Subject: Portable magnetic base drill for site steelwork

Our crews cut bolt holes in beams and plates that can't go back to the shop. We need a portable drill that grips the steel by a magnetic base and drives annular cutters. We would take 3,000 a year.

It must cut holes of 12 to 38 mm through steel up to 50 mm thick. Our cutters have a 19.05 mm shank with two flats at 90 degrees, and 6.35 mm pilots. They want one speed between 400 and 500 rpm. At worst they need 1,200 N of feed thrust and 13 N m of torque. Cutting fluid has to reach the teeth inside the cut, and the slug must come out without prying.

One person carries the drill up a ladder, so it should weigh no more than 14 kg with its cord. With the head raised it may stand 460 mm high. The base has to sit on a flat 100 mm wide and 190 mm long, and hold with at least 6.5 kN on 25 mm plate.

The operator feeds by hand, with no more than 250 N on the handle at full thrust. The feed handles must go on either side, for left-handed users. When the operator lets go, the head must stay at its height.

Supply is 230 V, 50 Hz, and our site circuits allow 1,100 W for each drill. The cutter must not start unless the base is seated and the magnet is working. An overload must stop the cutter without letting go of the steel. After a power cut the drill must not restart by itself, and a bump must not start it. All outer metal near the wiring must be earthed.

**Design reasoning**

**What the cut asks of the grip**

The cutter hangs in front of the base, so its thrust tries to tip the drill about the rear edge of the sole. With a 165 mm sole and the spindle 28 mm ahead of it, 1,200 N acts at 193 mm: 232 N m. The magnet pulls about 80 mm ahead of that edge, so 2.9 kN would just hold. The 6.5 kN asked for leaves a factor of 2.2.

A switched permanent magnet would hold through a power cut. I choose an electromagnet because it needs no moving parts and its current can prove to the controls that it is working. The price is that a power cut releases it, so vertical and overhead work needs a safety chain. Each drill is to come with one in its box, for all work above ground. It isn't in the model yet, and the drill's carrying handle must be tested for the jerk.

A round pot magnet loses on area. In 100 mm of width, with 14 mm for the coil and a 7 mm rim, the core is 58 mm across. At 1.6 T that gives 2.7 kN, and at most as much again from the rim. A long core, 42 mm wide with round ends, has 4,100 mm² and gives 4.2 kN. The outer pole carries the same flux through 5,360 mm² and adds 3.2 kN, for 7.4 kN in all. The sole is 165 by 84 mm.

**From 20,000 rpm to 450**

The cutter takes 13 N m × 47.4 rad/s = 0.62 kW. An induction motor of that output would need little gearing, but would weigh around 9 kg. A universal motor set of 1,050 W weighs about 1.6 kg, so I accept its speed and gear it down. A 920 W set would save 0.2 kg, but at the 60% that such motors and gearing give, it would reach only 11.6 N m.

Two stages would need about 6.6:1 each. With a 13-tooth pinion of module 1.25, the last wheel would be about 108 mm across, wider than the base. Three stages of 54/11, 40/13 and 38/13 give 44.2:1 and 453 rpm, with a last wheel of only 49 mm. Wheels, countershafts and spindle are case-hardened 16MnCr5, with hobbed teeth and ground journals. The wheels are separate pieces, so the pinion on each countershaft can be hobbed; the motor's pinion comes with the armature.

The 6203 ball bearing on the spindle passes the feed thrust into the gear case. The motor stands on the gearbox, 34 mm behind the spindle.

**Seventy millimetres of travel**

Every millimetre of travel lengthens the arbor and raises the motor. At the top the teeth stand 15 mm above the sole, and 70 mm of travel takes them 55 mm below it. The raised height is then 417.5 mm.

A feed screw of 2 mm pitch would need 35 turns. A rack with an 18-tooth pinion of module 1.5 does it in 0.83 of a turn. The hand pushes at a radius of 128 mm and the pinion's is 13.5 mm, so 1,200 N takes 127 N before friction.

The pinion is hollow, with a keyway right through, so the hub and its shaft slip out and go in from the other side. Its 30 mm teeth pass through the housing's 32 mm bores for the bushings, which lets it enter from the side. The hub is turned from 6061 aluminium and weighs 0.1 kg, where steel would weigh 0.3 kg.

**A head that stays where it is left**

A return spring would work against a head that must stay put. The slide is a 60-degree dovetail between two brass gibs. Five screws press one gib through a steel backing strip, taking out the play and setting the friction. The 194 mm gibs keep at least 165 mm of slide engaged. They need that length, because thrust at the cutter and force at the rack, 108.5 mm apart, make a 130 N m couple.

The slide is extruded 6061, milled and anodised. The motor's pad sits in a 53 mm groove in it, which keeps the spindle in line with the dovetail.

**Guiding the cutter and clearing the slug**

Held only by the spindle, the teeth would touch the work 217 mm below the middle of the main bearing. An aluminium bracket on the magnet guides the arbor 95 mm above the work instead. A collar turns there in a needle bearing while the arbor slides through it.

In iron the bracket would weigh 0.8 kg; in aluminium it weighs 0.3 kg. If one tooth of a 38 mm cutter took all the torque, 13 N m / 0.019 m = 684 N would push the teeth sideways and about 1,220 N the bracket as the cut starts, but 2,060 N at 50 mm depth, with the main bearing only 72 mm above it. I estimate that it would bend by 0.02 to 0.03 mm. Its stiffness, and its wear under the collar's washers, must be tested.

The collar's cross pin lies in two long slots in the arbor. It stays at one height, so as the head rises it compresses a spring against a seat above the pilot and pushes the slug out. At the top the pin itself limits the seat to 0.5 mm of movement, which holds the pilot at least 1.5 mm beyond the teeth.

Fluid is poured in through the slots before the cut, as the collar covers all but their lower ends at full feed. The seat holds it until the work lifts the pilot, and it then runs down the pilot's flat to the teeth.

**Permission to start**

A brass plunger stands 2 mm out of the sole and closes a switch when the base is seated. Relays on the control board drop out at a power cut and need a fresh start. They pull in only while the coil draws its current, 45 W / 207 V = 0.22 A. The 5 A breaker feeds the motor and its controls but not the magnet, so an overload leaves the magnet on. A raised ring guards the start button, which must be held for 0.5 s before a delay relay on the board lets the motor start. The model shows the board bare, so this circuit must still be drawn.

The motor cord runs from its gland to a single clip near the top of the column, in a bend of about 30 mm, or 3.7 times its diameter. A second clip lower down would force it to 2.2 times, where 3 is usual, and a cracked cord can give a shock. Between clip and slide, 49 mm apart sideways, it flexes at every stroke; its tightest bend there must still be worked out.

**Making 3,000 a year**

- The housing, with column and carrying handle, is cast in A356 with 4.5 mm walls and a core for the wiring room, then milled.
- Motor shell, bearing plate and gear case are die-cast A380 with walls of about 3 mm, draft and cored bosses. Their bearing seats are bored from shared dowel holes.
- The bracket is sand-cast in A356, and the magnet body is milled from S235 with a ground sole.
- Baffle, rear cover and brush rings are moulded in glass-filled nylon.
- Motor set, coil, bearings, bushings, switches, cords, cutter, safety chain and fasteners are bought.

**Order of assembly**

1. Fit coil, plunger and safety switch to the magnet, then bolt on the housing.
2. Slide in the gibs and backing strip.
3. Stand the arbor and bracket on the magnet with the bolts loose.
4. Build motor, gearbox and slide as one head, and lower it into the slideway.
5. Seat the arbor on the spindle, and only then tighten the bracket, so that it lines itself up.
6. Fit top stop, pinion, bushings, hub and handles.
7. Wire the panel outside the housing, then close it.

**Check against the brief**

- *Holes of 12 to 38 mm:* met for room; the torque is judged below. A 38 mm cutter clears the magnet by 9 mm and the bracket's leg by 19 mm.
- *50 mm plate:* met, with 55 mm of reach.
- *Shank and pilot:* met, with a 19.05 mm bore, two screws at 90 degrees and a 6.35 mm pilot.
- *400 to 500 rpm:* 453 at the motor's rated speed; to be tested under load. A 38 mm cutter then runs at 54 m/min, which is fast for high-speed steel, and 400 rpm would still give 48. This stays open until the buyer says whether the large cutters are carbide-tipped.
- *13 N m:* to be tested. It takes 616 W, or 59% of the motor's 1,050 W. At the usual 60% the drill gives 630 W / 47.4 rad/s = 13.3 N m, a margin of only 2%. The motor's core is no larger than a 920 W set's, so its heating must be tested too.
- *250 N on the handle:* to be tested. I estimate 160 to 220 N with friction.
- *6.5 kN grip:* 7.4 kN calculated; to be tested, since the outer pole is only 7 mm wide along the sides.
- *Base on 100 by 190 mm:* met, 84 by 165 mm.
- *460 mm height:* met, 417.5 mm.
- *14 kg:* not shown, as the estimate leaves only 0.1 kg; to be weighed. I aimed at 12.5 kg, but the pieces come to about 13.5 kg, and cords and grease bring that to 13.9 kg, without the safety chain. A chain of over 0.1 kg breaks the limit, so the housing must get lighter unless the buyer leaves the chain out of the count. With an iron bracket and a steel hub it would be 13.9 + 0.5 + 0.2 = 14.6 kg.
- *1,100 W:* not shown. The ratings make 1,050 + 45 = 1,095 W. That leaves only 5 W for relays and lamp, so their draw must be worked out and the drill's whole draw must be measured at 13 N m. The motor takes about 4.8 A at a power factor of 0.95, only 4% under the breaker's 5 A, so its rating in summer heat must be checked.
- *Handles on either side:* met, as the pinion ends 53 mm out on both sides and takes the hub's shaft from either.
- *Head stays put, slug, fluid:* to be tested.
- *Starting interlocks, overload, restart:* to be tested on the wired drill.
- *Bump:* met for a flat knock, as the guard stands 2.5 mm above the button. A narrow corner could still reach it, but a knock is over within about 0.1 s and the start takes 0.5 s; this delay is to be tested on the wired drill.
- *Earthing:* housing, motor shell, magnet and faceplate each have an earth screw; continuity to be tested. The gear case and the anodised slide, which the cord enters, have none, and need one each unless their fixing screws prove to earth them.

Weak spots that remain:

- The first gear stage has straight teeth and will be noisy; the noise must be measured.
- The collar's needle bearing is open to chips and needs a seal.
- The first countershaft's two bores can be slightly out of line, so each gearbox is turned by hand before it is fitted.
- The cutter's screws are hidden behind the collar until the head is lowered, so cutters are changed with the drill on its side.

The tests named here hold up the drill's release.

design.py (build123d, millimetres) builds the pieces and their assembly, and ends with product, the parts list, where each made piece names the folder of its shop programs. Its other words: bodies: what moves as one, the first standing still; joins: how the copies of a body hold; joints: a tree, each at 0 in the pose drawn; after: joints that move first; holds_by: the pair that keeps a setting, or hand, or load; lifted: off the floor for this move; stops: copies that meet at the end of a range; loops: pins that close a linkage; couples: gears, screws, belts and cables; followers: pushed along until they touch; springs: their two ends; cables: drawn only; order: each copy with the way it comes from, and how far; show: about six seconds of the product at work; stands: false if it is held, hung or bolted down; mounted: what a wall, door or bench holds; seat: steadied by a rider; digs: goes into the ground; yearly: how many are made in a year; spec: the ratings, loads, sizes and flows of such a product; tolerances: datums, sizes and fits that matter, by piece. Part 1 of 3:

FILE: design.py
from functools import cache
from math import acos, atan2, cos, degrees, dist, pi, radians, sin, tan

from build123d import *

# The origin lies on the sole, under the spindle. Castings, slide and magnet are dimensioned from it.

PITCH = {3: 0.5, 4: 0.7, 5: 0.8, 6: 1, 8: 1.25, 10: 1.5, 12: 1.75}
UP, DOWN, FRONT, REAR, NEAR, FAR = (0, 0, 1), (0, 0, -1), (-1, 0, 0), (1, 0, 0), (0, -1, 0), (0, 1, 0)
BASE = (Align.CENTER, Align.CENTER, Align.MIN)
CUT = Mode.SUBTRACT
DRAFT, STOCK, DIE_STOCK, EDGE = 2, 1.5, 0.5, 0.5

# Magnet
MAGNET_FRONT, MAGNET_REAR, MAGNET_H, MAGNET_SLOPE, MAGNET_R, HALF_W = 28, 193, 47, 14, 8, 42
COIL_X, COIL_SPAN, CORE_R, COIL_R, COIL_DEPTH = 112, 66, 21, 35, 30  # the poles pull 7.4 kN at 1.6 T in the core
LEAD_HOLE, GROMMET_D, RECTIFIER_AT, RECTIFIER_H, MAGNET_EARTH = (135, -28), 11, (118, -27), 6.3, (148, -17)
PLUNGER_X, PLUNGER_D, PLUNGER_DROP, PLUNGER_TOP, PLUNGER_CLIP = 135, 8, 2, 59, (7, 14, 0.9)
PLUNGER_TIP_R, PLUNGER_CONE = 0.4, 30  # the cone rides out of holes in the work
PLUNGER_GROOVE = MAGNET_H + PLUNGER_DROP
PLUNGER_COLLAR = PLUNGER_GROOVE + PLUNGER_CLIP[2]
SWITCH_Z, SWITCH_W, SWITCH_HOLES, SWITCH_HOLE_Z = 62, 16, (-9, 9), 70
SWITCH_FOOT, SWITCH_FOOT_HOLES, SWITCH_SHEET, SWITCH_WIDTH, SWITCH_TOP = 31, [(-8, 24), (8, 24)], 3, 28, 78
SWITCH_SLOT = (3.4, 6.4)  # the switch is set to open with a 0.5 feeler under the sole

# Housing
FOOT_FRONT, FOOT_TOP, RIB_TOP, POCKET_W = 65, 60, 74, 35
FOOT_BOLTS = [(79, -25), (79, 25)]
REAR_SCREW, EARTH_SCREW = (163, 0), (163, -17)
WAY_X, PANEL_X, HOOD_X, HOOD_Z, ROOF_Z, HOUSING_WALL = 100, 178, 191, 139, 213, 4.5
RAIL_FRONT, RAIL_REAR, RAIL_W, RAIL_BOTTOM, RAIL_TOP, SPINE_X = 87, 105, 52, 131, 328, 122
LIP_X, LIP_Y, NEAR_WALL, FAR_WALL, WAY_BOTTOM = 90, 40, 44.5, 42.5, 115  # channel for the gibs
GROOVE_W, GROOVE_X, GROOVE_R = 19, 111, 3.5
GRIP = [(112, 329), (155, 329), (187, 244), (187, 205), (169, 205), (169, 241), (142, 311), (112, 311)]
GRIP_W = 11  # carrying handle
LABELS = [(102.5, 172.5, 54, 105), (110, 172.5, 112, 183)]  # sunk seats for the labels
GLAND_AT, GLAND_Z = (157, -25), 213
CLIP_Z, CLIP_X, CLIP_SEAT_Y, CLIP_SCREW_Y, CORD_Y, CORD_D = (308,), 112, -19, -25, -39, 8
CORD_BEND = [  # points and ways: from the gland the cord leans over to the clip in two wide arcs, which a lower clip would tighten
    ((151.8, -26.9, 256.5), (-0.51, -0.19, 0.84)), ((138, -32, 269), (-0.86, -0.32, 0.4)), ((124.2, -37.1, 281.5), (-0.51, -0.19, 0.84)),
]
TROUGH_D, TROUGH_Z, TROUGH_L = 20, 333, 50  # the cord's sleeve sinks into it at full feed
OPENING_W, OPENING_TOP, SILL_X = 30, 197, 155

# Feed
PINION_X, PINION_Z = 122, 210
RAISE, FEED, FEED_MODULE, FEED_TEETH, PINION_FACE = 5, 65, 1.5, 18, 53.6  # travel up and down from here
BUSH_D, BUSH_BORE, BUSH_L, BUSH_PRESS, BOSS_R = 32, 22, 25, 0.055, 21  # s7 bushes in an H7 bore
SLIDE_FRONT, SLIDE_BACK, SLIDE_W, SLIDE_BOTTOM, SLIDE_TOP = 82, 98, 31, 157, 378
NECK_X, NECK_Y, DOVETAIL, DOVETAIL_LAND, GIB_PLAY, TONGUE_PLAY = 86, 27.5, 60, 1, 0.025, 0.04
GIB_L, GIB_Z, GIB_PITCH, GIB_SCREW_X, BACKING_T, DOG_D = 194, 230, 44, 94, 1.5, 3.5
GIB_SCREWS = [GIB_PITCH * i for i in range(-2, 3)]
RACK_W, RACK_DEPTH, RACK_L, RACK_X, RACK_Z = 12, 16, 133, 94, 152
RACK_SCREWS, RACK_THREAD = (188.5, 246, 276), 8.5
RACK_SINK, MOTOR_SINK = 4.2, 9.6  # counterbores
STOP_D, STOP_X, STOP_ANGLE, STOP_SEAT, STOP_SPOT = 6, 106, 30, 13.5, 11  # it slants, so that its key passes the carrying handle
STOP_Z = RACK_Z + RACK_L + RAISE + STOP_D / 2
HUB_Y, HUB_D, HUB_L, HUB_RIM, HUB_BORE, FEED_SHAFT_D = 53, 51, 30, 10, 15, 12
FEED_KEY, FEED_KEYWAY, FEED_KEY_AT = (4, 32), 4.05, 25  # the hub slips out, to be put in from either side
SPLAY, HANDLE_ANGLES, HANDLE_ROOT, HANDLE_D, HANDLE_L, HANDLE_THREAD, HANDLE_CHAMFER = 20, (80, 200, 320), 12, 12, 111, 20, 1.2
KNOB = [(7.5, 0), (12.5, 9), (17, 22), (19.5, 39), (17.5, 49.5), (10.5, 57.5), (0, 60)]
KNOB_CORE, KNOB_THREAD = 48, 25

# Arbor and its support
ARBOR_Z, ARBOR_D, ARBOR_L, NECK_D, NECK_L, ARBOR_ANGLE = 74, 33, 144, 31, 8, 205
SHANK_D, SHANK_L, SHANK_SCREW_D, SHANK_SCREW_Z, SHANK_FLAT = 19.05, 23, 9.525, 11, 7.6  # 3/4 inch two-flat shank, 3/8-24 screws
WELL_D, HEX, HEX_L, SEAT_Z = 18, 13, 13, 28
SPIGOT_D, SPIGOT_L, SPIGOT_PLAY = 17, 4.5, 0.02  # the ground spigot centres the arbor, and the hexagon drives it
SEAT_GROOVE, SEAT_RING_T, SEAT_WASHER = (20, 2.25), 1, (12, 1.5)  # the seat shuts the fluid in on a rubber washer, squeezed by a sixth
SLOT_W, SLOT_ENDS, PIN_D, PIN_Z = 7, (46.5, 132.5), 6, 130
NECK_SCREWS, NECK_SCREW_Z, DOG_GROOVE = (120, 240), 132, (10.5, 3.7)  # their dog points hang the arbor in the spindle's groove
SEAT_D, SEAT_T, STEM_D, SEAT_L = 17.6, 2, 12, 19.5  # at the top stop the pin holds the pilot out past the teeth
CUTTER_D, CUTTER_L, FLUTES, PILOT_D = 24, 64, 6, 6.35
PILOT_OUT, PILOT_PLAY = 3, 1  # beyond the teeth, and clear of the shut seat
COLLAR_Z, COLLAR_D, COLLAR_L, COLLAR_RING = 81, 40, 61, (37.5, 1.75)
EYE_R, EYE_BOTTOM, EYE_TOP, EYE_BORE, RELIEF_R, ROOT_R = 33, 86, 103, 47, 38, 3
LEG_FRONT, LEG_REAR, BRACKET_BOLTS = 31, 61.5, [(43, -22), (43, 22)]  # the back is milled, to stand 2 clear of the housing
LEG_ROWS = [(MAGNET_H - 4, 62, 35), (EYE_BOTTOM, 60, 33.5), (EYE_TOP + 4, 52.5, 32.5)]  # height, back and half width as cast
LEG_CORE = (42, 56.2, -12.5, 12.5, 3)  # the leg is hollow between its bolts

# Motor. Rows: height, front, set-back of the front corners, half width, back, front radius, back radius
MOTOR_X, WALL = 34, 3
NOSE_Z, NOSE_R, CASE_TOP, GASKET_T, PLATE_WEB, SHELL_Z = 217, 32.5, 277.5, 0.5, 3, 287
PLATE_Z = CASE_TOP + GASKET_T
SEAM = (-34, 2, 48, 80, 46, 14)
CASE_ROWS = [(228, -33, 2, 37, 52, 35, 26), (238, -33.2, 2, 42, 64, 40, 26), (251, -33.5, 2, 45.5, 73, 43.5, 25), (265, -33.8, 2, 47.2, 78, 45.2, 20), (278, *SEAM)]
SHELL_ROWS = [
    (286.5, *SEAM), (300, -30.5, 2.5, 47.5, 79.6, 43, 14.5), (315, -23, 4.5, 46.9, 79.1, 35, 15.5), (332, -17, 6.5, 46.2, 78.5, 27, 17),
    (352, -13.5, 6.5, 45.4, 77.8, 25, 19), (371, -11.5, 6.5, 44.6, 77, 24, 20), (386, -9, 6.5, 43, 76.4, 23, 20), (396, -2, 5.5, 41, 75.6, 21, 18),
    (404.5, 6, 4.5, 37.5, 73.5, 19, 17), (410, 13, 3.5, 31.5, 68.5, 16, 15), (413, 20, 2, 23, 60.5, 12, 12),
]
FRONT_PANEL = [(20, 292), (21, 304), (36, 331), (35, 387), (0, 388.5)]
LUGS, LUG_R, LUG_TOP = [(-4, -37), (-4, 37)], 12, 312
LONG_SCREWS, LONG_SCREW_Z = [(-5, -40), (-5, 40)], 236
SHORT_SCREWS, SHORT_SCREW_Z = [(72, -40), (72, 40)], 272.5
SLEEVE_D, SLEEVE_DEPTH = 8, 5.5
SOCKET_X, SOCKET_Z, SOCKET_R, PIPE_D, PIPE_CORE, PIPE_DEPTH = -34, 309, 17, 26.44, 24.5, 13  # G3/4 thread for a side handle
BRUSH_Y, BRUSH_Z, BRUSH_BOSS_R, HOLDER_D, HOLDER_Y, RING_D, RING_L, RING_T = 50, 387, 17, 22, 28, 28, 8, 5.5
MOTOR_LABEL = (15, 54, 295, 358)
VENTS = [(392, 397, 8), (399.5, 404.5, 16)]  # bottom, top, rear end; they open sideways with the die
STEP_X, STEP_Z, STEP_WALL, COVER_SCREWS = 60, 379, 4.8, [(-32, 388), (32, 388)]  # rear cover
CHEEK_L, HOLDER_SCREW_L, HOLDER_TAP = 9, 8, 18  # a set screw under each cover screw locks a brush holder
PAD_X, PAD_W, PAD_BOTTOM, PAD_TOP, PAD_FLOOR = 83, 27, 291, 374, 79
REGISTER_W, REGISTER_PLAY = 26.5, 0.03  # the pad lies in a groove of the slide, which keeps the spindle in line with the dovetail
MOTOR_SCREW_Y, MOTOR_SCREW_Z = (-20, 20), (311, 356)
MOTOR_SCREWS = [(y, z) for y in MOTOR_SCREW_Y for z in MOTOR_SCREW_Z]
MOTOR_EARTH_Z, CORD_WINDOW_Z = 348, 362
FIELD_D, FIELD_Z, FIELD_L, FIELD_SCREW_R, RIB_FOOT = 72, 320, 40, 30, 302
BAFFLE_Z, BAFFLE_T, BAFFLE_EYE, BAFFLE_TOP, BAFFLE_LEGS = 299, 1.6, 52, 318.5, (46, 66)
BAFFLE_ROW = (-22.8, 3, 43.6, 75.8, 37, 12)  # it fills the shell, so that the fan's air can't turn back
FIELD_SCREWS = [(MOTOR_X - FIELD_SCREW_R, 0), (MOTOR_X + FIELD_SCREW_R, 0)]
SLEEVE_ANGLE, SLEEVE_PATH = -35, [(0, 4), (9, 19), (28, 25), (52, 15.5), (69, -1)]
CORD_X, CORD_GROOVE, CORD_NECK = 89.5, 10, (11.5, 12)  # the bracket squeezes the sleeve's neck and the cord into a square groove
CORD_PLATE, CORD_SCREWS, LEAD_SLOT = (15, 34, 1.5), (-11, 11), (342, 368, 93)
CLAMP_X, CLAMP_Z = CORD_X + CORD_GROOVE / 2, SLIDE_TOP - CORD_PLATE[0] / 2

# Gear train, 44 : 1. Stages: module, teeth of the pinion, teeth of the wheel
STAGES = [(0.7, 11, 54), (1, 13, 40), (1.25, 13, 38)]
SHIFT, BACKLASH, SECOND_ANGLE = 0.3, 0.08, -40
CENTRES = [module * (pinion + wheel) / 2 for module, pinion, wheel in STAGES]
MOTOR_AT = (MOTOR_X, 0)
SECOND_AT = (CENTRES[2] * cos(radians(SECOND_ANGLE)), CENTRES[2] * sin(radians(SECOND_ANGLE)))
REACH = dist(MOTOR_AT, SECOND_AT)
FIRST_ANGLE = atan2(SECOND_AT[1], SECOND_AT[0] - MOTOR_X) + acos((REACH**2 + CENTRES[0] ** 2 - CENTRES[1] ** 2) / (2 * REACH * CENTRES[0]))
FIRST_AT = (MOTOR_X + CENTRES[0] * cos(FIRST_ANGLE), CENTRES[0] * sin(FIRST_ANGLE))
B608, B6000, B6203 = (8, 22, 7), (10, 26, 8), (17, 40, 12)  # bore, outside, width
BEARING_PRESS, NEEDLE_PRESS = 0.012, 0.025  # N7 seats for the main and fan bearings, R6 for the drawn cups; the bracket's 47 mm seat, drawn 0.025 under, is bored 0.029 to 0.045 under
SMALL_SEAT = B608[1] + 0.01  # the three 608s are pressed on their shafts first, and slide into H7 seats
HK0808, HK1210, HK4012 = (8, 12, 8), (12, 16, 10), (40, EYE_BORE, 12)
MAIN_Z, SECOND_Z, FIRST_Z, NEEDLE_Z, TAIL_Z = 221, 234.5, 246, 274, 400  # undersides of the bearings
WAVE_WASHER = (16, 21.8, 1)  # the tail bearing floats under a wave washer of this fitted height
OUTPUT_Z, SECOND_WHEEL_Z, FIRST_WHEEL_Z = 243, 254.5, 264
WHEEL_W, OUTPUT_W, WHEEL_BORE, OUTPUT_BORE, OUTPUT_HUB_D, HUB_CHAMFER, PRESS = 8, 10.5, 10, 15, 28, 2.5, 0.025
WHEEL_KEY, OUTPUT_KEY, KEY_PRESS, END_PLAY = (3, 6), (5, 16), 0.02, 0.4
MAIN_RING, OUTPUT_RING = (42.5, 1.75), (14.3, 1)  # groove, thickness

# Control panel, about its lower edge, as seen from the rear
PANEL_Z, PANEL_W, PANEL_H, PANEL_T = 50, 70, 156, 2
PANEL_SCREWS = [(u, v) for u in (-29, 29) for v in (5, 151)]
STOP_AT, BREAKER_AT, START_AT, ROCKER_AT, MAINS_AT, LAMP_AT, EARTH_AT = (-21, 136), (0, 136), (21, 136), (0, 114), (0, 23), (-22, 24), (22, 24)
BUTTON_D, LAMP_D, ROCKER_CUT, GUARD = 12, 8, (19.2, 12.9), (24, 13, 1.2)
BOARD_V, BOARD_W, BOARD_H, BOARD_T, STANDOFF_L = 70, 56, 72, 1.6, 14
BOARD_HOLES = [(-24, 14), (24, 14), (0, -29)]
POLES = 5.08
TERMINALS = {  # pole 1, and the way to pole 2 along x; the leads leave over the board's ends
    "magnet": (22, 30, -1), "motor": (9, 30, -1), "mains": (-4, 30, -1), "breaker": (-17, 30, -1),
    "safety": (-23.7, -30, 1), "stop": (-12.4, -30, 1), "start": (7.32, -30, 1), "lamp": (18.62, -30, 1),
}


def facing(point, way):
    return Plane(point, z_dir=way).location


def spoke(angle):
    return Vector(1, 0, 0).rotate(Axis.Z, angle)


def level(points, z):
    return [(x, y, z) for x, y in points]


def upright(points, x):
    return [(x, y, z) for y, z in points]


def holes(points, way, d, depth):
    with Locations(*[facing(point, way) for point in points]):
        Cylinder(d / 2, depth, align=BASE, mode=CUT)


def tapped(points, way, d, depth):
    """Blind threads, drilled two pitches deeper."""
    holes(points, way, d, depth)
    holes(points, way, d - PITCH[d], depth + 2 * PITCH[d])


def cones(points, way, r, length, draft, mode=Mode.ADD):
    """Bosses and core pins: r at each point, growing by the draft along the way."""
    with Locations(*[facing(point, way) for point in points]):
        Cone(r, r + length * tan(radians(draft)), length, align=BASE, mode=mode)


def block(x0, x1, y0, y1, z0, z1, mode=Mode.ADD):
    with Locations(((x0 + x1) / 2, (y0 + y1) / 2, (z0 + z1) / 2)):
        Box(abs(x1 - x0), abs(y1 - y0), abs(z1 - z0), mode=mode)


def window(u0, u1, v0, v1, r, mode=Mode.ADD):
    with Locations(((u0 + u1) / 2, (v0 + v1) / 2)):
        RectangleRounded(u1 - u0, v1 - v0, r, mode=mode)


def both_sides(half):
    """The whole outline from its half with the second coordinate positive."""
    return [*half, *[(u, -v) for u, v in reversed(half) if v]]


def stepped(steps, z=0, edge=EDGE):
    """The (radius, height) profile of a shaft from its (diameter, top) steps, with both ends chamfered."""
    points = []
    for d, top in steps:
        points += [(d / 2, z), (d / 2, top)]
        z = top
    (r0, z0), (r1, z1) = points[0], points[-1]
    return [(r0 - edge, z0), (r0, z0 + edge), *points[1:-1], (r1, z1 - edge), (r1 - edge, z1)]


def turned(profile, bore=0):
    with BuildPart() as piece:
        with BuildSketch(Plane.XZ):
            Polygon((bore / 2, profile[0][1]), *profile, (bore / 2, profile[-1][1]), align=None)
        revolve(axis=Axis.Z)
    return piece.part


def ring(bore, d, length):
    return turned([(d / 2, 0), (d / 2, length)], bore)


def tip_d(module, teeth, shift=0):
    return module * (teeth + 2 + 2 * shift)


def gear(module, teeth, shift=0):
    """An involute outline of 20 degrees with a tooth on +x."""
    pressure, pitch_r = radians(20), module * teeth / 2
    base, tip, root = pitch_r * cos(pressure), tip_d(module, teeth, shift) / 2, pitch_r + module * (shift - 1.25)

    def flank(r, middle, side):
        roll = acos(min(1, base / r))
        half = (pi / 2 + 2 * shift * tan(pressure) - BACKLASH / module) / teeth + tan(pressure) - pressure - tan(roll) + roll
        return r * cos(middle + side * half), r * sin(middle + side * half)

    radii = [root + (tip - root) * share for share in (0, 0.25, 0.5, 0.75, 1)]
    with BuildSketch() as outline:
        with BuildLine():
            for i in range(teeth):
                middle, following = 2 * pi * i / teeth, 2 * pi * (i + 1) / teeth
                Spline([flank(r, middle, -1) for r in radii])
                RadiusArc(flank(tip, middle, -1), flank(tip, middle, 1), -tip)
                Spline([flank(r, middle, 1) for r in radii])
                RadiusArc(flank(root, middle, 1), flank(root, following, -1), -root)
        make_face()
    return outline.sketch


def keyway_to(bore, key):
    return bore / 2 + 0.45 * key[0]


def keyseat_floor(d, key):
    return d / 2 - 0.6 * key[0]


def key_shape(key):
    """A parallel key, DIN 6885 A, along z, standing on x = 0."""
    with BuildPart() as piece:
        with BuildSketch(Plane.YZ):
            SlotOverall(key[1], key[0], rotation=90)
        extrude(amount=key[0])
    return piece.part


def key_place(d, key, z):
    return Pos(keyseat_floor(d, key), 0, z)


def keyseat(d, key, z):
    add(key_place(d, key, z) * key_shape((key[0] - KEY_PRESS, key[1])), mode=CUT)


# Base


def make_magnet():
    with BuildPart() as magnet:
        block(MAGNET_FRONT, MAGNET_REAR, -HALF_W, HALF_W, 0, MAGNET_H)
        fillet(magnet.edges().filter_by(Axis.Z).group_by(Axis.X)[0], MAGNET_R)
        split(bisect_by=Plane((MAGNET_REAR, 0, 1), z_dir=(MAGNET_H - 1, 0, MAGNET_SLOPE)), keep=Keep.BOTTOM)
        with BuildSketch(), Locations((COIL_X, 0)):
            SlotCenterToCenter(COIL_SPAN, 2 * COIL_R)
            SlotCenterToCenter(COIL_SPAN, 2 * CORE_R, mode=CUT)
        extrude(amount=COIL_DEPTH, mode=CUT)
        holes([(*LEAD_HOLE, 0)], UP, GROMMET_D, MAGNET_H)
        holes([(PLUNGER_X, 0, 0)], UP, PLUNGER_D + 0.2, MAGNET_H)
        tapped(level(BRACKET_BOLTS, MAGNET_H), DOWN, 10, 18)
        tapped(level([*FOOT_BOLTS, REAR_SCREW], MAGNET_H), DOWN, 6, 12)
        tapped([(PLUNGER_X + x, y, MAGNET_H) for x, y in SWITCH_FOOT_HOLES], DOWN, 5, 10)
        tapped([(*RECTIFIER_AT, MAGNET_H)], DOWN, 3, 8)
        tapped([(*MAGNET_EARTH, MAGNET_H)], DOWN, 4, 9)
    return magnet.part


def make_coil():
    with BuildPart() as coil:
        with BuildSketch():
            SlotCenterToCenter(COIL_SPAN, 2 * COIL_R - 0.2)
            SlotCenterToCenter(COIL_SPAN, 2 * CORE_R + 0.2, mode=CUT)
        extrude(amount=COIL_DEPTH - 1)
    return coil.part


def make_rectifier():
    with BuildPart() as rectifier:
        Box(15.2, 15.2, RECTIFIER_H, align=BASE)
        with GridLocations(10.8, 10.8, 2, 2):
            Cylinder(0.5, RECTIFIER_H + 8, align=BASE)
        holes([(0, 0, 0)], UP, 3.8, RECTIFIER_H)
    return rectifier.part


PLUNGER = [(PLUNGER_TIP_R, 0), (PLUNGER_D / 2, (PLUNGER_D / 2 - PLUNGER_TIP_R) * tan(radians(PLUNGER_CONE))), *stepped([(PLUNGER_D, PLUNGER_TOP)])[2:]]


def make_plunger():
    with BuildPart() as plunger:
        add(turned(PLUNGER))
        add(Pos(0, 0, PLUNGER_GROOVE) * ring(PLUNGER_CLIP[0], PLUNGER_D + 1, PLUNGER_CLIP[2] + 0.05), mode=CUT)
    return plunger.part


def coil_spring(wire, outside, length):
    return ring(outside - 2 * wire, outside, length)


PLUNGER_SPRING = (0.7, 10, SWITCH_Z - PLUNGER_COLLAR)  # wire, outside, fitted length


def make_plunger_spring():
    return coil_spring(*PLUNGER_SPRING)

def make_switch_bracket():
    wall = SWITCH_W / 2
    with BuildPart() as bracket:
        block(-SWITCH_WIDTH / 2, SWITCH_WIDTH / 2, wall, SWITCH_FOOT, 0, SWITCH_TOP - MAGNET_H)
        fillet(bracket.edges().filter_by(Axis.X).group_by(Axis.Z)[0].sort_by(Axis.Y)[0], 2 * SWITCH_SHEET)
        with BuildSketch(Plane.YZ):
            window(wall + SWITCH_SHEET, 50, SWITCH_SHEET, 50, SWITCH_SHEET)
        extrude(amount=SWITCH_WIDTH, both=True, mode=CUT)
        holes(level(SWITCH_FOOT_HOLES, 0), UP, 5.5, SWITCH_SHEET)
        with BuildSketch(Plane.XZ.offset(-wall)), Locations(*[(x, SWITCH_HOLE_Z - MAGNET_H) for x in SWITCH_HOLES]):
            SlotOverall(SWITCH_SLOT[1], SWITCH_SLOT[0], rotation=90)
        extrude(amount=-SWITCH_SHEET, mode=CUT)
    return bracket.part


def make_safety_switch():
    with BuildPart() as switch:
        Box(28, SWITCH_W, 16, align=BASE)
        holes([(0, 0, 0)], UP, 4.1, 5)
        holes([(x, -SWITCH_W / 2, SWITCH_HOLE_Z - SWITCH_Z) for x in SWITCH_HOLES], FAR, 3.2, SWITCH_W)
    return switch.part

# Housing


@cache
def housing_outside():
    lean = HALF_W * tan(radians(DRAFT))
    bottom, rear = MAGNET_H - STOCK - lean, PANEL_X + STOCK + lean
    with BuildPart() as body:
        with BuildSketch(Plane.XZ) as side:
            Polygon((FOOT_FRONT - lean, bottom), (rear, bottom), (rear, HOOD_Z - 4), (HOOD_X + lean, HOOD_Z - lean), (HOOD_X + lean, ROOF_Z + lean),
                    (WAY_X - 2, ROOF_Z + lean), (WAY_X - 2, RIB_TOP + lean), (FOOT_FRONT - lean, RIB_TOP + lean), align=None)
            fillet([v for v in side.sketch_local.vertices() if RIB_TOP < v.Y < ROOF_Z or v.X > HOOD_X], 4)
        extrude(amount=HALF_W, both=True, taper=DRAFT)
        for y, back, more in ((-RAIL_W, RAIL_REAR, 0), (0, SPINE_X, 2), (RAIL_W, RAIL_REAR, 0)):  # column
            with BuildSketch(Plane.XZ.offset(y)):
                window(RAIL_FRONT - STOCK - more, back, RAIL_BOTTOM - more, RAIL_TOP + more, 3)
        loft(ruled=True)
        with BuildPart() as grip:
            with BuildSketch(Plane.XZ) as band:
                Polygon(*GRIP, align=None)
                for corner, r in ((1, 22), (2, 60), (5, 40), (6, 9)):
                    fillet(band.vertices().sort_by_distance(GRIP[corner])[0], r)
            extrude(amount=GRIP_W, taper=4)
            fillet(grip.faces().sort_by(Axis.Y)[0].edges(), 4)
            mirror(about=Plane.XZ)
        for side in (-1, 1):
            cones([(PINION_X, side * (RAIL_W + STOCK), PINION_Z)], (0, -side, 0), BOSS_R, RAIL_W + STOCK, DRAFT)
            with BuildSketch(Plane.XZ.offset(side * HALF_W)):
                for label in LABELS:
                    window(*label, 4)
            extrude(amount=-1.5 * side, mode=CUT)
    return body.part


@cache
def housing_core():
    """The room for the wiring, open to the foot and to the panel, with its prints."""
    inner, ceiling = HALF_W - HOUSING_WALL, ROOF_Z - HOUSING_WALL
    with BuildPart() as core:
        with BuildSketch(Plane.XZ) as side:
            Polygon((WAY_X + 5, 20), (SILL_X, 20), (SILL_X, FOOT_TOP), (PANEL_X - 5, FOOT_TOP), (PANEL_X - 5, OPENING_TOP), (PANEL_X - 14, OPENING_TOP),
                    (PANEL_X - 12, ceiling), (WAY_X + 5, ceiling), align=None)
        extrude(amount=inner, both=True)
        with BuildSketch():  # rib behind the rack's groove
            Polygon(*both_sides([(WAY_X, 20), (GROOVE_X + 6, 12)]), align=None)
        extrude(amount=ROOF_Z, mode=CUT)
        holes([(PINION_X, -inner, PINION_Z)], FAR, 2 * BOSS_R, 2 * inner)
        block(PANEL_X - 10, PANEL_X + 10, -OPENING_W, OPENING_W, FOOT_TOP, OPENING_TOP)
        block(PANEL_X + STOCK, HOOD_X + 25, -inner, inner, PANEL_Z, ceiling)
    return core.part


@cache
def housing_recess():
    """What the die's front slide draws out of the slideway and the foot."""
    with BuildPart() as recess:
        with BuildSketch(Plane.YZ.offset(WAY_X - STOCK)):
            window(-POCKET_W + 2.5, POCKET_W - 2.5, FOOT_TOP + 2.5, RAIL_TOP + 25, 5)
        extrude(amount=-70, taper=-DRAFT)
        with BuildSketch(Plane.YZ.offset(GROOVE_X - 4.5)):
            window(RACK_GROOVE[0] + 2, RACK_GROOVE[1] - 2, RACK_GROOVE[2] + 2, RAIL_TOP + 20, GROOVE_R)
        extrude(amount=-12, taper=-DRAFT)
    return recess.part


@cache
def housing_skin():
    with BuildPart() as skin:
        add(housing_outside())
        add(housing_recess(), mode=CUT)
        for side in (-1, 1):
            cones([(PINION_X, 0, PINION_Z)], (0, side, 0), BUSH_D / 2 - 3.5, RAIL_W + STOCK, DRAFT, CUT)
    return skin.part


WAY_POCKET, RACK_GROOVE = (-POCKET_W, POCKET_W, FOOT_TOP, 340, 5.5), (-GROOVE_W / 2, GROOVE_W / 2, RACK_Z - FEED, 340, GROOVE_R)
PANEL_SEAT, HOOD_FOOT = (HOUSING_WALL + 0.5 - HALF_W, HALF_W - HOUSING_WALL - 0.5, 30, ROOF_Z - HOUSING_WALL - 0.5, 4.5), HOOD_Z - 8
STOP_WAY = spoke(STOP_ANGLE)
STOP_HEAD = Vector(STOP_X, 0, STOP_Z) + STOP_WAY * STOP_SEAT


def clip_seat(z):
    return CLIP_X, CLIP_X + 14, z - 9, z + 9, 3.5


def make_housing():
    with BuildPart() as housing:
        add(housing_skin())
        add(housing_core(), mode=CUT)
        block(0, 200, -60, 60, 0, MAGNET_H, CUT)
        holes(level([*FOOT_BOLTS, REAR_SCREW], MAGNET_H), UP, 6.6, 20)
        holes([(*EARTH_SCREW, MAGNET_H)], UP, 4, 20)
        # Slideway
        block(0, RAIL_FRONT, -60, 60, WAY_BOTTOM, 340, CUT)
        block(0, WAY_X, -LIP_Y, LIP_Y, WAY_BOTTOM, 340, CUT)
        block(LIP_X, WAY_X, -NEAR_WALL, FAR_WALL, WAY_BOTTOM, 340, CUT)
        with BuildSketch(Plane.YZ.offset(WAY_X)):
            window(*WAY_POCKET)
        extrude(amount=-50, mode=CUT)
        with BuildSketch(Plane.YZ.offset(GROOVE_X)):
            window(*RACK_GROOVE)
        extrude(amount=-20, mode=CUT)
        holes([STOP_HEAD], STOP_WAY, STOP_SPOT, 10)
        holes([STOP_HEAD], -STOP_WAY, STOP_D, STOP_SEAT)
        holes([(CORD_X, 0, TROUGH_Z)], spoke(SLEEVE_ANGLE), TROUGH_D, TROUGH_L)
        holes([(GIB_SCREW_X, -RAIL_W, GIB_Z + z) for z in GIB_SCREWS], FAR, 5, 10)
        holes([(GIB_SCREW_X, RAIL_W, GIB_Z)], NEAR, DOG_D, 12)
        # Pinion bore and cord clip
        holes([(PINION_X, -60, PINION_Z)], FAR, BUSH_D, 120)
        for side in (-1, 1):
            block(0, 200, side * RAIL_W, side * 60, 0, 340, CUT)
        for z in CLIP_Z:
            with BuildSketch(Plane.XZ.offset(-CLIP_SEAT_Y)):
                window(*clip_seat(z))
            extrude(amount=30, mode=CUT)
            holes([(WAY_X, CLIP_SCREW_Y, z)], REAR, 5, 20)
        holes([(*GLAND_AT, GLAND_Z)], UP, 23, 5)
        holes([(*GLAND_AT, GLAND_Z)], DOWN, 16, 10)
        # Panel seat
        with BuildSketch(Plane.YZ.offset(PANEL_X)):
            window(*PANEL_SEAT)
            window(-60, 60, 30, HOOD_FOOT, 4)
        extrude(amount=20, mode=CUT)
        tapped([(PANEL_X, u, PANEL_Z + v) for u, v in PANEL_SCREWS], FRONT, 4, 9)
    return housing.part


# Slide and feed

DOVETAIL_X = SLIDE_BACK - DOVETAIL_LAND
DOVETAIL_Y = NECK_Y + (DOVETAIL_X - NECK_X) / tan(radians(DOVETAIL))
RACK_SEAT = (-RACK_W / 2 - 0.05, RACK_W / 2 + 0.05, SLIDE_BOTTOM - 15, RACK_Z + RACK_L + 6, 5.5)
SLIDE_WEB_X, SLIDE_POCKETS = 88, [(y - 6.5, y + 6.5, 165, 298, 5.5) for y in (-17, 17)]  # they save weight
REGISTER = (-REGISTER_W, REGISTER_W, PAD_BOTTOM - 6, SLIDE_TOP + 15, 5.5)
LEAD_RECESS = (-CORD_GROOVE / 2, CORD_GROOVE / 2, *LEAD_SLOT[:2], 3.5)
CLAMP_RECESSES = [(floor, (-width / 2, width / 2, SLIDE_TOP - CORD_PLATE[0] - 0.5, SLIDE_TOP + 10, 3.5)) for floor, width in ((CLAMP_X, CORD_PLATE[1] + 1), (CLAMP_X - CORD_GROOVE, CORD_GROOVE))]


def slide_section(stock=0):
    return both_sides([(SLIDE_FRONT - stock, SLIDE_W), (NECK_X + stock, SLIDE_W), (NECK_X + stock, NECK_Y + 2 * stock), (DOVETAIL_X, DOVETAIL_Y + stock), (SLIDE_BACK + stock, DOVETAIL_Y + stock)])


def make_slide():
    with BuildPart() as slide:
        with BuildSketch(Plane.XY.offset(SLIDE_BOTTOM)):
            Polygon(*reversed(slide_section()), align=None)
        extrude(amount=SLIDE_TOP - SLIDE_BOTTOM)
        with BuildSketch(Plane.YZ.offset(RACK_X)):
            window(*RACK_SEAT)
        extrude(amount=10, mode=CUT)
        with BuildSketch(Plane.YZ.offset(SLIDE_WEB_X)):
            for pocket in SLIDE_POCKETS:
                window(*pocket)
        extrude(amount=15, mode=CUT)
        holes([(SLIDE_FRONT, 0, z) for z in RACK_SCREWS], REAR, 5.5, 16)
        holes([(SLIDE_FRONT, 0, z) for z in RACK_SCREWS[1:]], REAR, 10, RACK_SINK)
        holes(upright(MOTOR_SCREWS, SLIDE_BACK), FRONT, 6.6, 16)
        holes(upright(MOTOR_SCREWS, SLIDE_BACK), FRONT, 11, MOTOR_SINK)
        for side, recesses in ((-1, [(PAD_X, REGISTER), (LEAD_SLOT[2], LEAD_RECESS)]), (1, CLAMP_RECESSES)):
            for floor, recess in recesses:
                with BuildSketch(Plane.YZ.offset(floor)):
                    window(*recess)
                extrude(amount=15 * side, mode=CUT)
        holes([(CLAMP_X, y, CLAMP_Z) for y in CORD_SCREWS], FRONT, 4, 15)
    return slide.part


def gib_section(stock=0):
    """Back, flank, ledge and tongue are milled."""
    back, ledge, tongue = WAY_X + stock, SLIDE_BACK - stock, LIP_X + TONGUE_PLAY - stock
    flank = [(x, NECK_Y + GIB_PLAY - stock + (x - NECK_X) / tan(radians(DOVETAIL))) for x in (RAIL_FRONT, ledge)]
    return [*flank, (ledge, NECK_Y), (back, NECK_Y), (back, FAR_WALL), (tongue, FAR_WALL), (tongue, LIP_Y - 0.5 + stock), (RAIL_FRONT, LIP_Y - 0.5 + stock)]


def make_gib():
    with BuildPart() as gib:
        with BuildSketch():
            Polygon(*gib_section(), align=None)
        extrude(amount=GIB_L / 2, both=True)
        holes([(GIB_SCREW_X, FAR_WALL, z) for z in GIB_SCREWS], NEAR, DOG_D + 0.2, 3)
    return gib.part


BACKING_W = (-3.8, 5.6)  # its edges, from the screws


def make_backing_gib():
    with BuildPart() as gib:
        with BuildSketch():
            window(-GIB_L / 2, GIB_L / 2, *BACKING_W, 1)
            with Locations(*[(z, 0) for z in GIB_SCREWS]):
                Circle(DOG_D / 2 + 0.15, mode=CUT)
        extrude(amount=BACKING_T)
    return gib.part


RACK_PITCH = pi * FEED_MODULE
RACK_GAPS = [(PINION_Z - RACK_Z) % RACK_PITCH + i * RACK_PITCH for i in range(1, int(RACK_L / RACK_PITCH))]  # from the rack's foot


def make_rack():
    depth, slope = 2.25 * FEED_MODULE, tan(radians(20))
    mouth = RACK_PITCH / 2 + 2 * FEED_MODULE * slope + BACKLASH
    with BuildPart() as rack:
        block(0, RACK_DEPTH, -RACK_W / 2, RACK_W / 2, 0, RACK_L)
        with BuildSketch(Plane.XZ), Locations(*[(RACK_DEPTH, z) for z in RACK_GAPS]):
            Polygon(*both_sides([(0, mouth / 2), (-depth, mouth / 2 - depth * slope)]), align=None)
        extrude(amount=RACK_W, both=True, mode=CUT)
        tapped([(0, 0, z - RACK_Z) for z in RACK_SCREWS], REAR, 5, RACK_THREAD)
    return rack.part


JOURNAL_D = BUSH_BORE - 0.04
FEED_PINION = stepped([(JOURNAL_D, -PINION_FACE / 2), (tip_d(FEED_MODULE, FEED_TEETH), PINION_FACE / 2), (JOURNAL_D, HUB_Y)], -HUB_Y)


def make_feed_pinion():
    with BuildPart() as pinion:
        add(turned(stepped([(JOURNAL_D, HUB_Y)], -HUB_Y)))
        extrude(gear(FEED_MODULE, FEED_TEETH), PINION_FACE / 2, both=True)
        holes([(0, 0, -HUB_Y)], UP, FEED_SHAFT_D, 2 * HUB_Y)
        block(0, keyway_to(FEED_SHAFT_D, FEED_KEY), -FEED_KEYWAY / 2, FEED_KEYWAY / 2, -HUB_Y, HUB_Y, CUT)
    return pinion.part


HUB = [(HUB_D / 2 - 1, 0), (HUB_D / 2, 1), (HUB_D / 2, HUB_RIM), (HUB_D / 2 - (HUB_L - HUB_RIM) * tan(radians(SPLAY)), HUB_L)]
HANDLE_WAYS = [Vector(cos(radians(SPLAY)), 0, sin(radians(SPLAY))).rotate(Axis.Z, angle) for angle in HANDLE_ANGLES]


def make_hub():
    with BuildPart() as hub:
        add(turned(HUB, HUB_BORE))
        chamfer(hub.edges().filter_by(GeomType.CIRCLE).group_by(SortBy.RADIUS)[0], EDGE)
        for way in HANDLE_WAYS:
            holes([(0, 0, HANDLE_ROOT)], way, HANDLE_D, HUB_D)
    return hub.part


HUB_SHAFT = stepped([(FEED_SHAFT_D - 0.04, 0), (HUB_BORE + 0.04, HUB_L)], 1 - 2 * HUB_Y)


def make_hub_shaft():
    with BuildPart() as shaft:
        add(turned(HUB_SHAFT))
        keyseat(FEED_SHAFT_D, FEED_KEY, -FEED_KEY_AT)
        tapped([(0, 0, HUB_SHAFT[0][1])], UP, 6, 16)
    return shaft.part


HANDLE = stepped([(HANDLE_D, HANDLE_L)], edge=HANDLE_CHAMFER)
HANDLE_START = (HUB_SHAFT[-2][0] + HANDLE[0][0] * sin(radians(SPLAY))) / cos(radians(SPLAY))  # its tip is screwed tight against the shaft
KNOB_AT = HANDLE_L - KNOB_THREAD + 1  # the knob is run up tight on the thread's run-out, and drawn a turn short of it


def make_handle():
    return turned(HANDLE)


def knob_blank():
    with BuildPart() as knob:
        with BuildSketch(Plane.XZ):
            with BuildLine():
                Spline(KNOB[:4], tangents=[(0.6, 1), (0, 1)])
                Spline(KNOB[3:], tangents=[(0, 1), (-1, 0)])
                Polyline(KNOB[-1], (0, KNOB_CORE), (4.4, KNOB_CORE), (5, 0), KNOB[0])
            make_face()
        revolve(axis=Axis.Z)
    return knob.part


def make_knob():
    with BuildPart() as knob:
        add(knob_blank())
        tapped([(0, 0, 0)], UP, HANDLE_D, KNOB_THREAD + 2)
    return knob.part


# Arbor


def with_draft(bottom, top):
    """A slab with machining stock on both faces, thickest at the parting."""
    with BuildPart() as slab:
        with BuildSketch(Plane.YZ):
            Polygon((-50, bottom - 1), (0, bottom - 3), (50, bottom - 1), (50, top + 1), (0, top + 3), (-50, top + 1), align=None)
        extrude(amount=100, both=True)
    return slab.part


@cache
def bracket_outside():
    with BuildPart() as bracket:
        for z, back, half in LEG_ROWS:
            with BuildSketch(Plane.XY.offset(z)) as leg:
                Polygon(*both_sides([(back + 1.2, 0), (back, half), (LEG_FRONT - STOCK, half), (LEG_FRONT - STOCK - 1.2, 0)]), align=None)
                fillet([v for v in leg.sketch_local.vertices() if v.Y], 3)
        loft(ruled=True)
        with BuildPart():
            with BuildSketch():
                Circle(EYE_R)
                Polygon(*both_sides([(LEG_FRONT + 9, EYE_R - 1.5), (4, EYE_R - 0.3)]), align=None)
            extrude(amount=EYE_TOP + 4)
            add(with_draft(EYE_BOTTOM, EYE_TOP + 1), mode=Mode.INTERSECT)
        add(with_draft(MAGNET_H, EYE_TOP), mode=Mode.INTERSECT)
    return bracket.part


def leg_core():
    """It is as long in its print as in the leg."""
    with BuildPart() as core:
        with BuildSketch(Plane.XY.offset(EYE_BOTTOM)):
            window(*LEG_CORE)
        extrude(amount=2 * (MAGNET_H - EYE_BOTTOM) - 6)
    return core.part


def make_support_bracket():
    with BuildPart() as bracket:
        add(bracket_outside())
        add(leg_core(), mode=CUT)
        block(-50, LEG_REAR, -50, 50, MAGNET_H, EYE_TOP, Mode.INTERSECT)
        with BuildPart(mode=CUT) as relief:
            Cylinder(RELIEF_R, EYE_BOTTOM, align=BASE)
            fillet(relief.edges().sort_by(Axis.Z)[-1], ROOT_R)
        with BuildPart(mode=CUT) as front:
            block(-50, LEG_FRONT, -50, 50, 0, EYE_BOTTOM)
            fillet(front.edges().group_by(Axis.Z)[-1].sort_by(Axis.X)[-1], ROOT_R)
        holes([(0, 0, EYE_TOP)], DOWN, EYE_BORE - NEEDLE_PRESS, 20)
        holes(level(BRACKET_BOLTS, EYE_TOP), DOWN, 11, 60)
    return bracket.part


COLLAR = stepped([(COLLAR_D, COLLAR_L)], edge=1)
COLLAR_GROOVES = [EYE_BOTTOM - 1.1 - COLLAR_RING[1] - 0.1 - COLLAR_Z, EYE_TOP + 1.1 - COLLAR_Z]  # lower flanks


def make_collar():
    with BuildPart() as collar:
        add(turned(COLLAR, ARBOR_D))
        chamfer(collar.edges().filter_by(GeomType.CIRCLE).group_by(SortBy.RADIUS)[0], EDGE)
        with Locations(*[(0, 0, z) for z in COLLAR_GROOVES]):
            add(ring(COLLAR_RING[0], COLLAR_D + 2, COLLAR_RING[1] + 0.1), mode=CUT)
        holes([(-COLLAR_D, 0, PIN_Z - COLLAR_Z)], REAR, PIN_D, 2 * COLLAR_D)
    return collar.part


ARBOR = stepped([(ARBOR_D - 0.04, ARBOR_L - NECK_L), (NECK_D, ARBOR_L)], edge=1)
SHANK_SCREWS = (0, -90)
WELL_TOP, SPIGOT_FLOOR = ARBOR_L - SPIGOT_L - HEX_L - 1, ARBOR_L - SPIGOT_L - 0.5


def make_arbor():
    with BuildPart() as arbor:
        add(turned(ARBOR))
        holes([(0, 0, 0)], UP, SHANK_D, SEAT_Z)
        holes([(0, 0, 0)], UP, WELL_D, WELL_TOP)
        holes([(0, 0, SEAT_Z)], DOWN, *SEAT_GROOVE)
        with BuildSketch(Plane.XY.offset(ARBOR_L)):
            RegularPolygon((HEX + 0.1) / 2, 6, major_radius=False, rotation=30)
        extrude(amount=WELL_TOP - ARBOR_L - 1, mode=CUT)
        holes([(0, 0, SPIGOT_FLOOR)], UP, SPIGOT_D, ARBOR_L)
        chamfer(arbor.faces().sort_by(Axis.Z)[-1].inner_wires()[0].edges(), EDGE)
        with BuildSketch(Plane.YZ), Locations((0, sum(SLOT_ENDS) / 2)):
            SlotOverall(SLOT_ENDS[1] - SLOT_ENDS[0], SLOT_W, rotation=90)
        extrude(amount=ARBOR_D, both=True, mode=CUT)
        for angle in SHANK_SCREWS:
            holes([(0, 0, SHANK_SCREW_Z)], spoke(angle), SHANK_SCREW_D, ARBOR_D)
        for angle in NECK_SCREWS:
            holes([(0, 0, NECK_SCREW_Z)], spoke(angle), 5, ARBOR_D)
    return arbor.part


SPRING_SEAT = stepped([(SEAT_D, SEAT_T), (STEM_D, SEAT_L)])
SPRING_Z = ARBOR_Z + SEAT_Z + SEAT_T

ARBOR_SPRING = (1, 16.8, PIN_Z - PIN_D / 2 - SPRING_Z)


def make_spring_seat():
    return turned(SPRING_SEAT)


def make_arbor_spring():
    return coil_spring(*ARBOR_SPRING)


def make_cutter():
    r = CUTTER_D / 2
    with BuildSketch() as fluted:
        Circle(r)
        with PolarLocations(r + 0.8, FLUTES):
            Ellipse(3, 4, mode=CUT)
    with BuildPart() as cutter:
        add(Pos(0, 0, -CUTTER_L) * Solid.extrude_linear_with_rotation(fluted.face(), (0, 0, 0), (0, 0, CUTTER_L), 130))
        add(turned(stepped([(SHANK_D - 0.04, SHANK_L)])))
        holes([(0, 0, -CUTTER_L)], UP, CUTTER_D - 7, CUTTER_L - 8)
        holes([(0, 0, -CUTTER_L)], UP, PILOT_D + 0.05, 100)
        for i in range(FLUTES):  # each tooth has a gullet and a relieved land, and cuts clockwise from above
            with BuildSketch(Plane.YZ.rotated((0, 0, 360 * i / FLUTES))), Locations((0, -CUTTER_L)):
                Polygon((-8, -1), (3, -1), (3, 0), (4, 5), (-0.5, 5), (-2.5, 1), (-8, 0), align=None)
            extrude(amount=r + 1, mode=CUT)
        for angle in SHANK_SCREWS:
            with Locations(Rot(0, 0, angle)):
                block(SHANK_FLAT, r, -r, r, SHANK_SCREW_Z - 5.5, SHANK_SCREW_Z + 5.5, CUT)
    return cutter.part

def make_pilot():
    r, tip = PILOT_D / 2, -CUTTER_L - SHANK_L - PILOT_OUT
    with BuildPart() as pilot:
        add(turned([(0.2, tip), (r, tip + 3), (r, 0), (5, 0), (5, SEAT_Z - SHANK_L - PILOT_PLAY)]))
        block(r - 0.6, r + 1, -r, r, tip, 0, CUT)  # cutting fluid runs down the flat
    return pilot.part


# Motor castings


def section(front, set_back, half, back, front_r, back_r):
    with BuildSketch() as outline:
        Polygon(*both_sides([(back, half), (front + set_back, half), (front, 0)]), align=None)
        fillet(outline.vertices().group_by(Axis.X)[1], front_r)
        fillet(outline.vertices().group_by(Axis.X)[-1], back_r)
    return outline.sketch


def inset(front, set_back, half, back, front_r, back_r, wall=WALL):
    return front + wall, set_back, half - wall, back - wall, front_r - wall, back_r - wall


def lofted(rows):
    with BuildPart() as body:
        loft([Pos(0, 0, z) * section(*row).face() for z, *row in rows])
    return body.part


def seam_outline():
    with BuildSketch() as outline:
        add(section(*SEAM))
        with Locations(*LUGS):
            Circle(LUG_R)
    return outline.sketch


@cache
def case_outside():
    belly, top = CASE_ROWS[0][0], CASE_ROWS[-1][0]
    with BuildPart() as case:
        add(lofted(CASE_ROWS))
        cones([(0, 0, NOSE_Z)], UP, NOSE_R - 0.4, belly - NOSE_Z + 1, DRAFT)
        cones(level(LUGS, top), DOWN, LUG_R, top - LONG_SCREW_Z, -DRAFT)
        cones([(*FIRST_AT, FIRST_Z - 4.5)], UP, B608[1] / 2 + WALL, 12, DRAFT)
        cones([(*FIRST_AT, FIRST_Z - 4.4)], DOWN, 9.5, 20, 3, CUT)  # cored under the first shaft's bearing
        cones(level(LONG_SCREWS, LONG_SCREW_Z), DOWN, 5.5, 20, 1.5, CUT)
        cones(level(SHORT_SCREWS, SHORT_SCREW_Z), DOWN, 5.5, 40, DRAFT, CUT)
        add(turned([(B6203[1] / 2 - 0.4, NOSE_Z), (B6203[1] / 2 - 0.9, MAIN_Z + B6203[2] - DIE_STOCK)]), mode=CUT)
        with BuildSketch(Plane.XY.offset(NOSE_Z)):  # the nose is cored round the bearing
            Circle(NOSE_R - 4)
            Circle(B6203[1] / 2 + 4, mode=CUT)
        extrude(amount=belly - NOSE_Z - 1, taper=3, mode=CUT)
    return case.part


@cache
def case_room():
    shoulder = MAIN_Z + B6203[2]
    with BuildPart() as room:
        add(lofted([(z + WALL, *inset(*row)) for z, *row in CASE_ROWS]))
        cones([(0, 0, shoulder + WALL)], DOWN, B6203[1] / 2 + 3.5, 10, 3, CUT)
        cones(level(LONG_SCREWS, 285), DOWN, 7, 60, DRAFT, CUT)
        cones(level(SHORT_SCREWS, 285), DOWN, 7.5, 50, 1.5, CUT)
        for at, z in ((FIRST_AT, FIRST_Z), (SECOND_AT, SECOND_Z)):
            cones([(*at, z + B608[2])], DOWN, B608[1] / 2 + 2.5, 25, DRAFT, CUT)
            cones([(*at, z + DIE_STOCK)], UP, B608[1] / 2 - 0.9, B608[2], 3)
            cones([(*at, z - 1)], UP, 8, 2, 3)
        cones([(0, 0, shoulder - 1)], UP, 16.5, WALL + 2, 3)
        cones(level(LONG_SCREWS, LONG_SCREW_Z + 3), UP, 2.8, 42, 1.2)
    return room.part


def make_gear_case():
    with BuildPart() as case:
        add(case_outside())
        add(case_room(), mode=CUT)
        split(bisect_by=Plane.XY.offset(CASE_TOP), keep=Keep.BOTTOM)
        holes([(0, 0, MAIN_Z + B6203[2])], DOWN, B6203[1] - BEARING_PRESS, 20)
        holes([(0, 0, MAIN_Z)], DOWN, MAIN_RING[0], MAIN_RING[1] + 0.1)
        holes([(*FIRST_AT, FIRST_Z), (*SECOND_AT, SECOND_Z)], UP, SMALL_SEAT, 10)
        holes(level(LONG_SCREWS + SHORT_SCREWS, CASE_TOP), DOWN, 5.5, 45)
        holes(level(LONG_SCREWS, CASE_TOP), DOWN, SLEEVE_D, SLEEVE_DEPTH)
    return case.part


def gasket_face():
    with BuildSketch() as gasket:
        add(seam_outline())
        add(section(*inset(*SEAM, wall=3.5)), mode=CUT)
        for points, r in ((LONG_SCREWS, 7), (SHORT_SCREWS, 5.3)):
            with Locations(*points):
                Circle(r)
        with Locations(*LONG_SCREWS):
            Circle(SLEEVE_D / 2 + 0.2, mode=CUT)
        with Locations(*SHORT_SCREWS):
            Circle(2.75, mode=CUT)
    return gasket.face()


def make_gasket():
    with BuildPart() as gasket:
        extrude(gasket_face(), GASKET_T, dir=UP)
    return gasket.part


PLATE_ISLAND = (-14, 63, -31, 20, 20)  # stays as cast, inside the gasket
NEEDLES = [(FIRST_AT, HK0808), (SECOND_AT, HK0808), ((0, 0), HK1210)]


@cache
def plate_casting():
    bottom, web, top = PLATE_Z - DIE_STOCK, PLATE_Z + PLATE_WEB - DIE_STOCK, SHELL_Z + DIE_STOCK
    with BuildPart() as plate:
        extrude(Pos(0, 0, bottom) * seam_outline(), PLATE_WEB, dir=UP)
        cones(level(LUGS, web), UP, LUG_R - 0.2, top - web, -DRAFT)
        cones(level(SHORT_SCREWS, web), UP, 5.3, top - web, -DRAFT)
        with BuildSketch(Plane.XY.offset(web)):  # the fan blows out between these posts, in slots with square ends
            window(SEAM[0] + 0.8, SEAM[0] + 5.5, -5.5, 5.5, 1.5)
            window(SEAM[3] - 4.5, SEAM[3] - 0.3, -28, 28, 1.5)
        extrude(amount=top - web, taper=DRAFT)
        for at, (_, d, _) in [*NEEDLES, (MOTOR_AT, B6000)]:
            cones([(*at, web)], UP, d / 2 + 3.5, top - web, -DRAFT)
            cones([(*at, bottom)], DOWN, d / 2 + 3.5, bottom - NEEDLE_Z + DIE_STOCK, -DRAFT)
        for at, (_, d, width) in NEEDLES:
            cones([(*at, NEEDLE_Z - DIE_STOCK)], UP, d / 2 - 0.5, width + 1, -3, CUT)
        cones([(*MOTOR_AT, PLATE_Z + DIE_STOCK)], UP, B6000[1] / 2 - 1, 10, 3, CUT)
        cones([(*MOTOR_AT, PLATE_Z + DIE_STOCK)], DOWN, 9, 6, 3, CUT)
        cones(level(LONG_SCREWS, top), DOWN, 3.5, 11, -3, CUT)
        cones(level(LUGS, top), DOWN, 7.5, 4, -3, CUT)
        cones(level(SHORT_SCREWS, top), DOWN, 2.6, 11, -3, CUT)
    return plate.part


def make_bearing_plate():
    with BuildPart() as plate:
        add(plate_casting())
        block(-50, 90, -60, 60, NEEDLE_Z, SHELL_Z, Mode.INTERSECT)
        with BuildSketch(Plane.XY.offset(PLATE_Z)):  # gasket face
            window(-50, 90, -60, 60, 1)
            window(*PLATE_ISLAND, mode=CUT)
        extrude(amount=-10, mode=CUT)
        for at, (_, d, width) in NEEDLES:
            holes([(*at, NEEDLE_Z)], UP, d - NEEDLE_PRESS, width + 0.8)
        holes([(*MOTOR_AT, PLATE_Z)], UP, B6000[1] - BEARING_PRESS, 10)
        holes(level(LONG_SCREWS, PLATE_Z), UP, SLEEVE_D, 10)
        holes(level(SHORT_SCREWS, PLATE_Z), UP, 5.5, 10)
    return plate.part


@cache
def shell_loft():
    with BuildPart() as body:
        add(lofted(SHELL_ROWS))
        with BuildSketch(Plane.YZ):  # the crown falls away from the parting line
            Polygon((-60, 280), (60, 280), (60, 410), (0, 412.5), (-60, 410), align=None)
        extrude(amount=100, both=True, mode=Mode.INTERSECT)
    return body.part


@cache
def shell_hollow():
    return lofted([(z - 3.5, *inset(*row)) for z, *row in SHELL_ROWS])


def step_room(gap=0):
    """The corner that the rear cover fills; its floor has draft."""
    with BuildPart() as room:
        with BuildSketch(Plane.XZ):
            Polygon((STEP_X, STEP_Z + gap), (STEP_X + 50, STEP_Z + gap - 2), (STEP_X + 50, 430), (STEP_X, 430), align=None)
        extrude(amount=70, both=True)
    return room.part
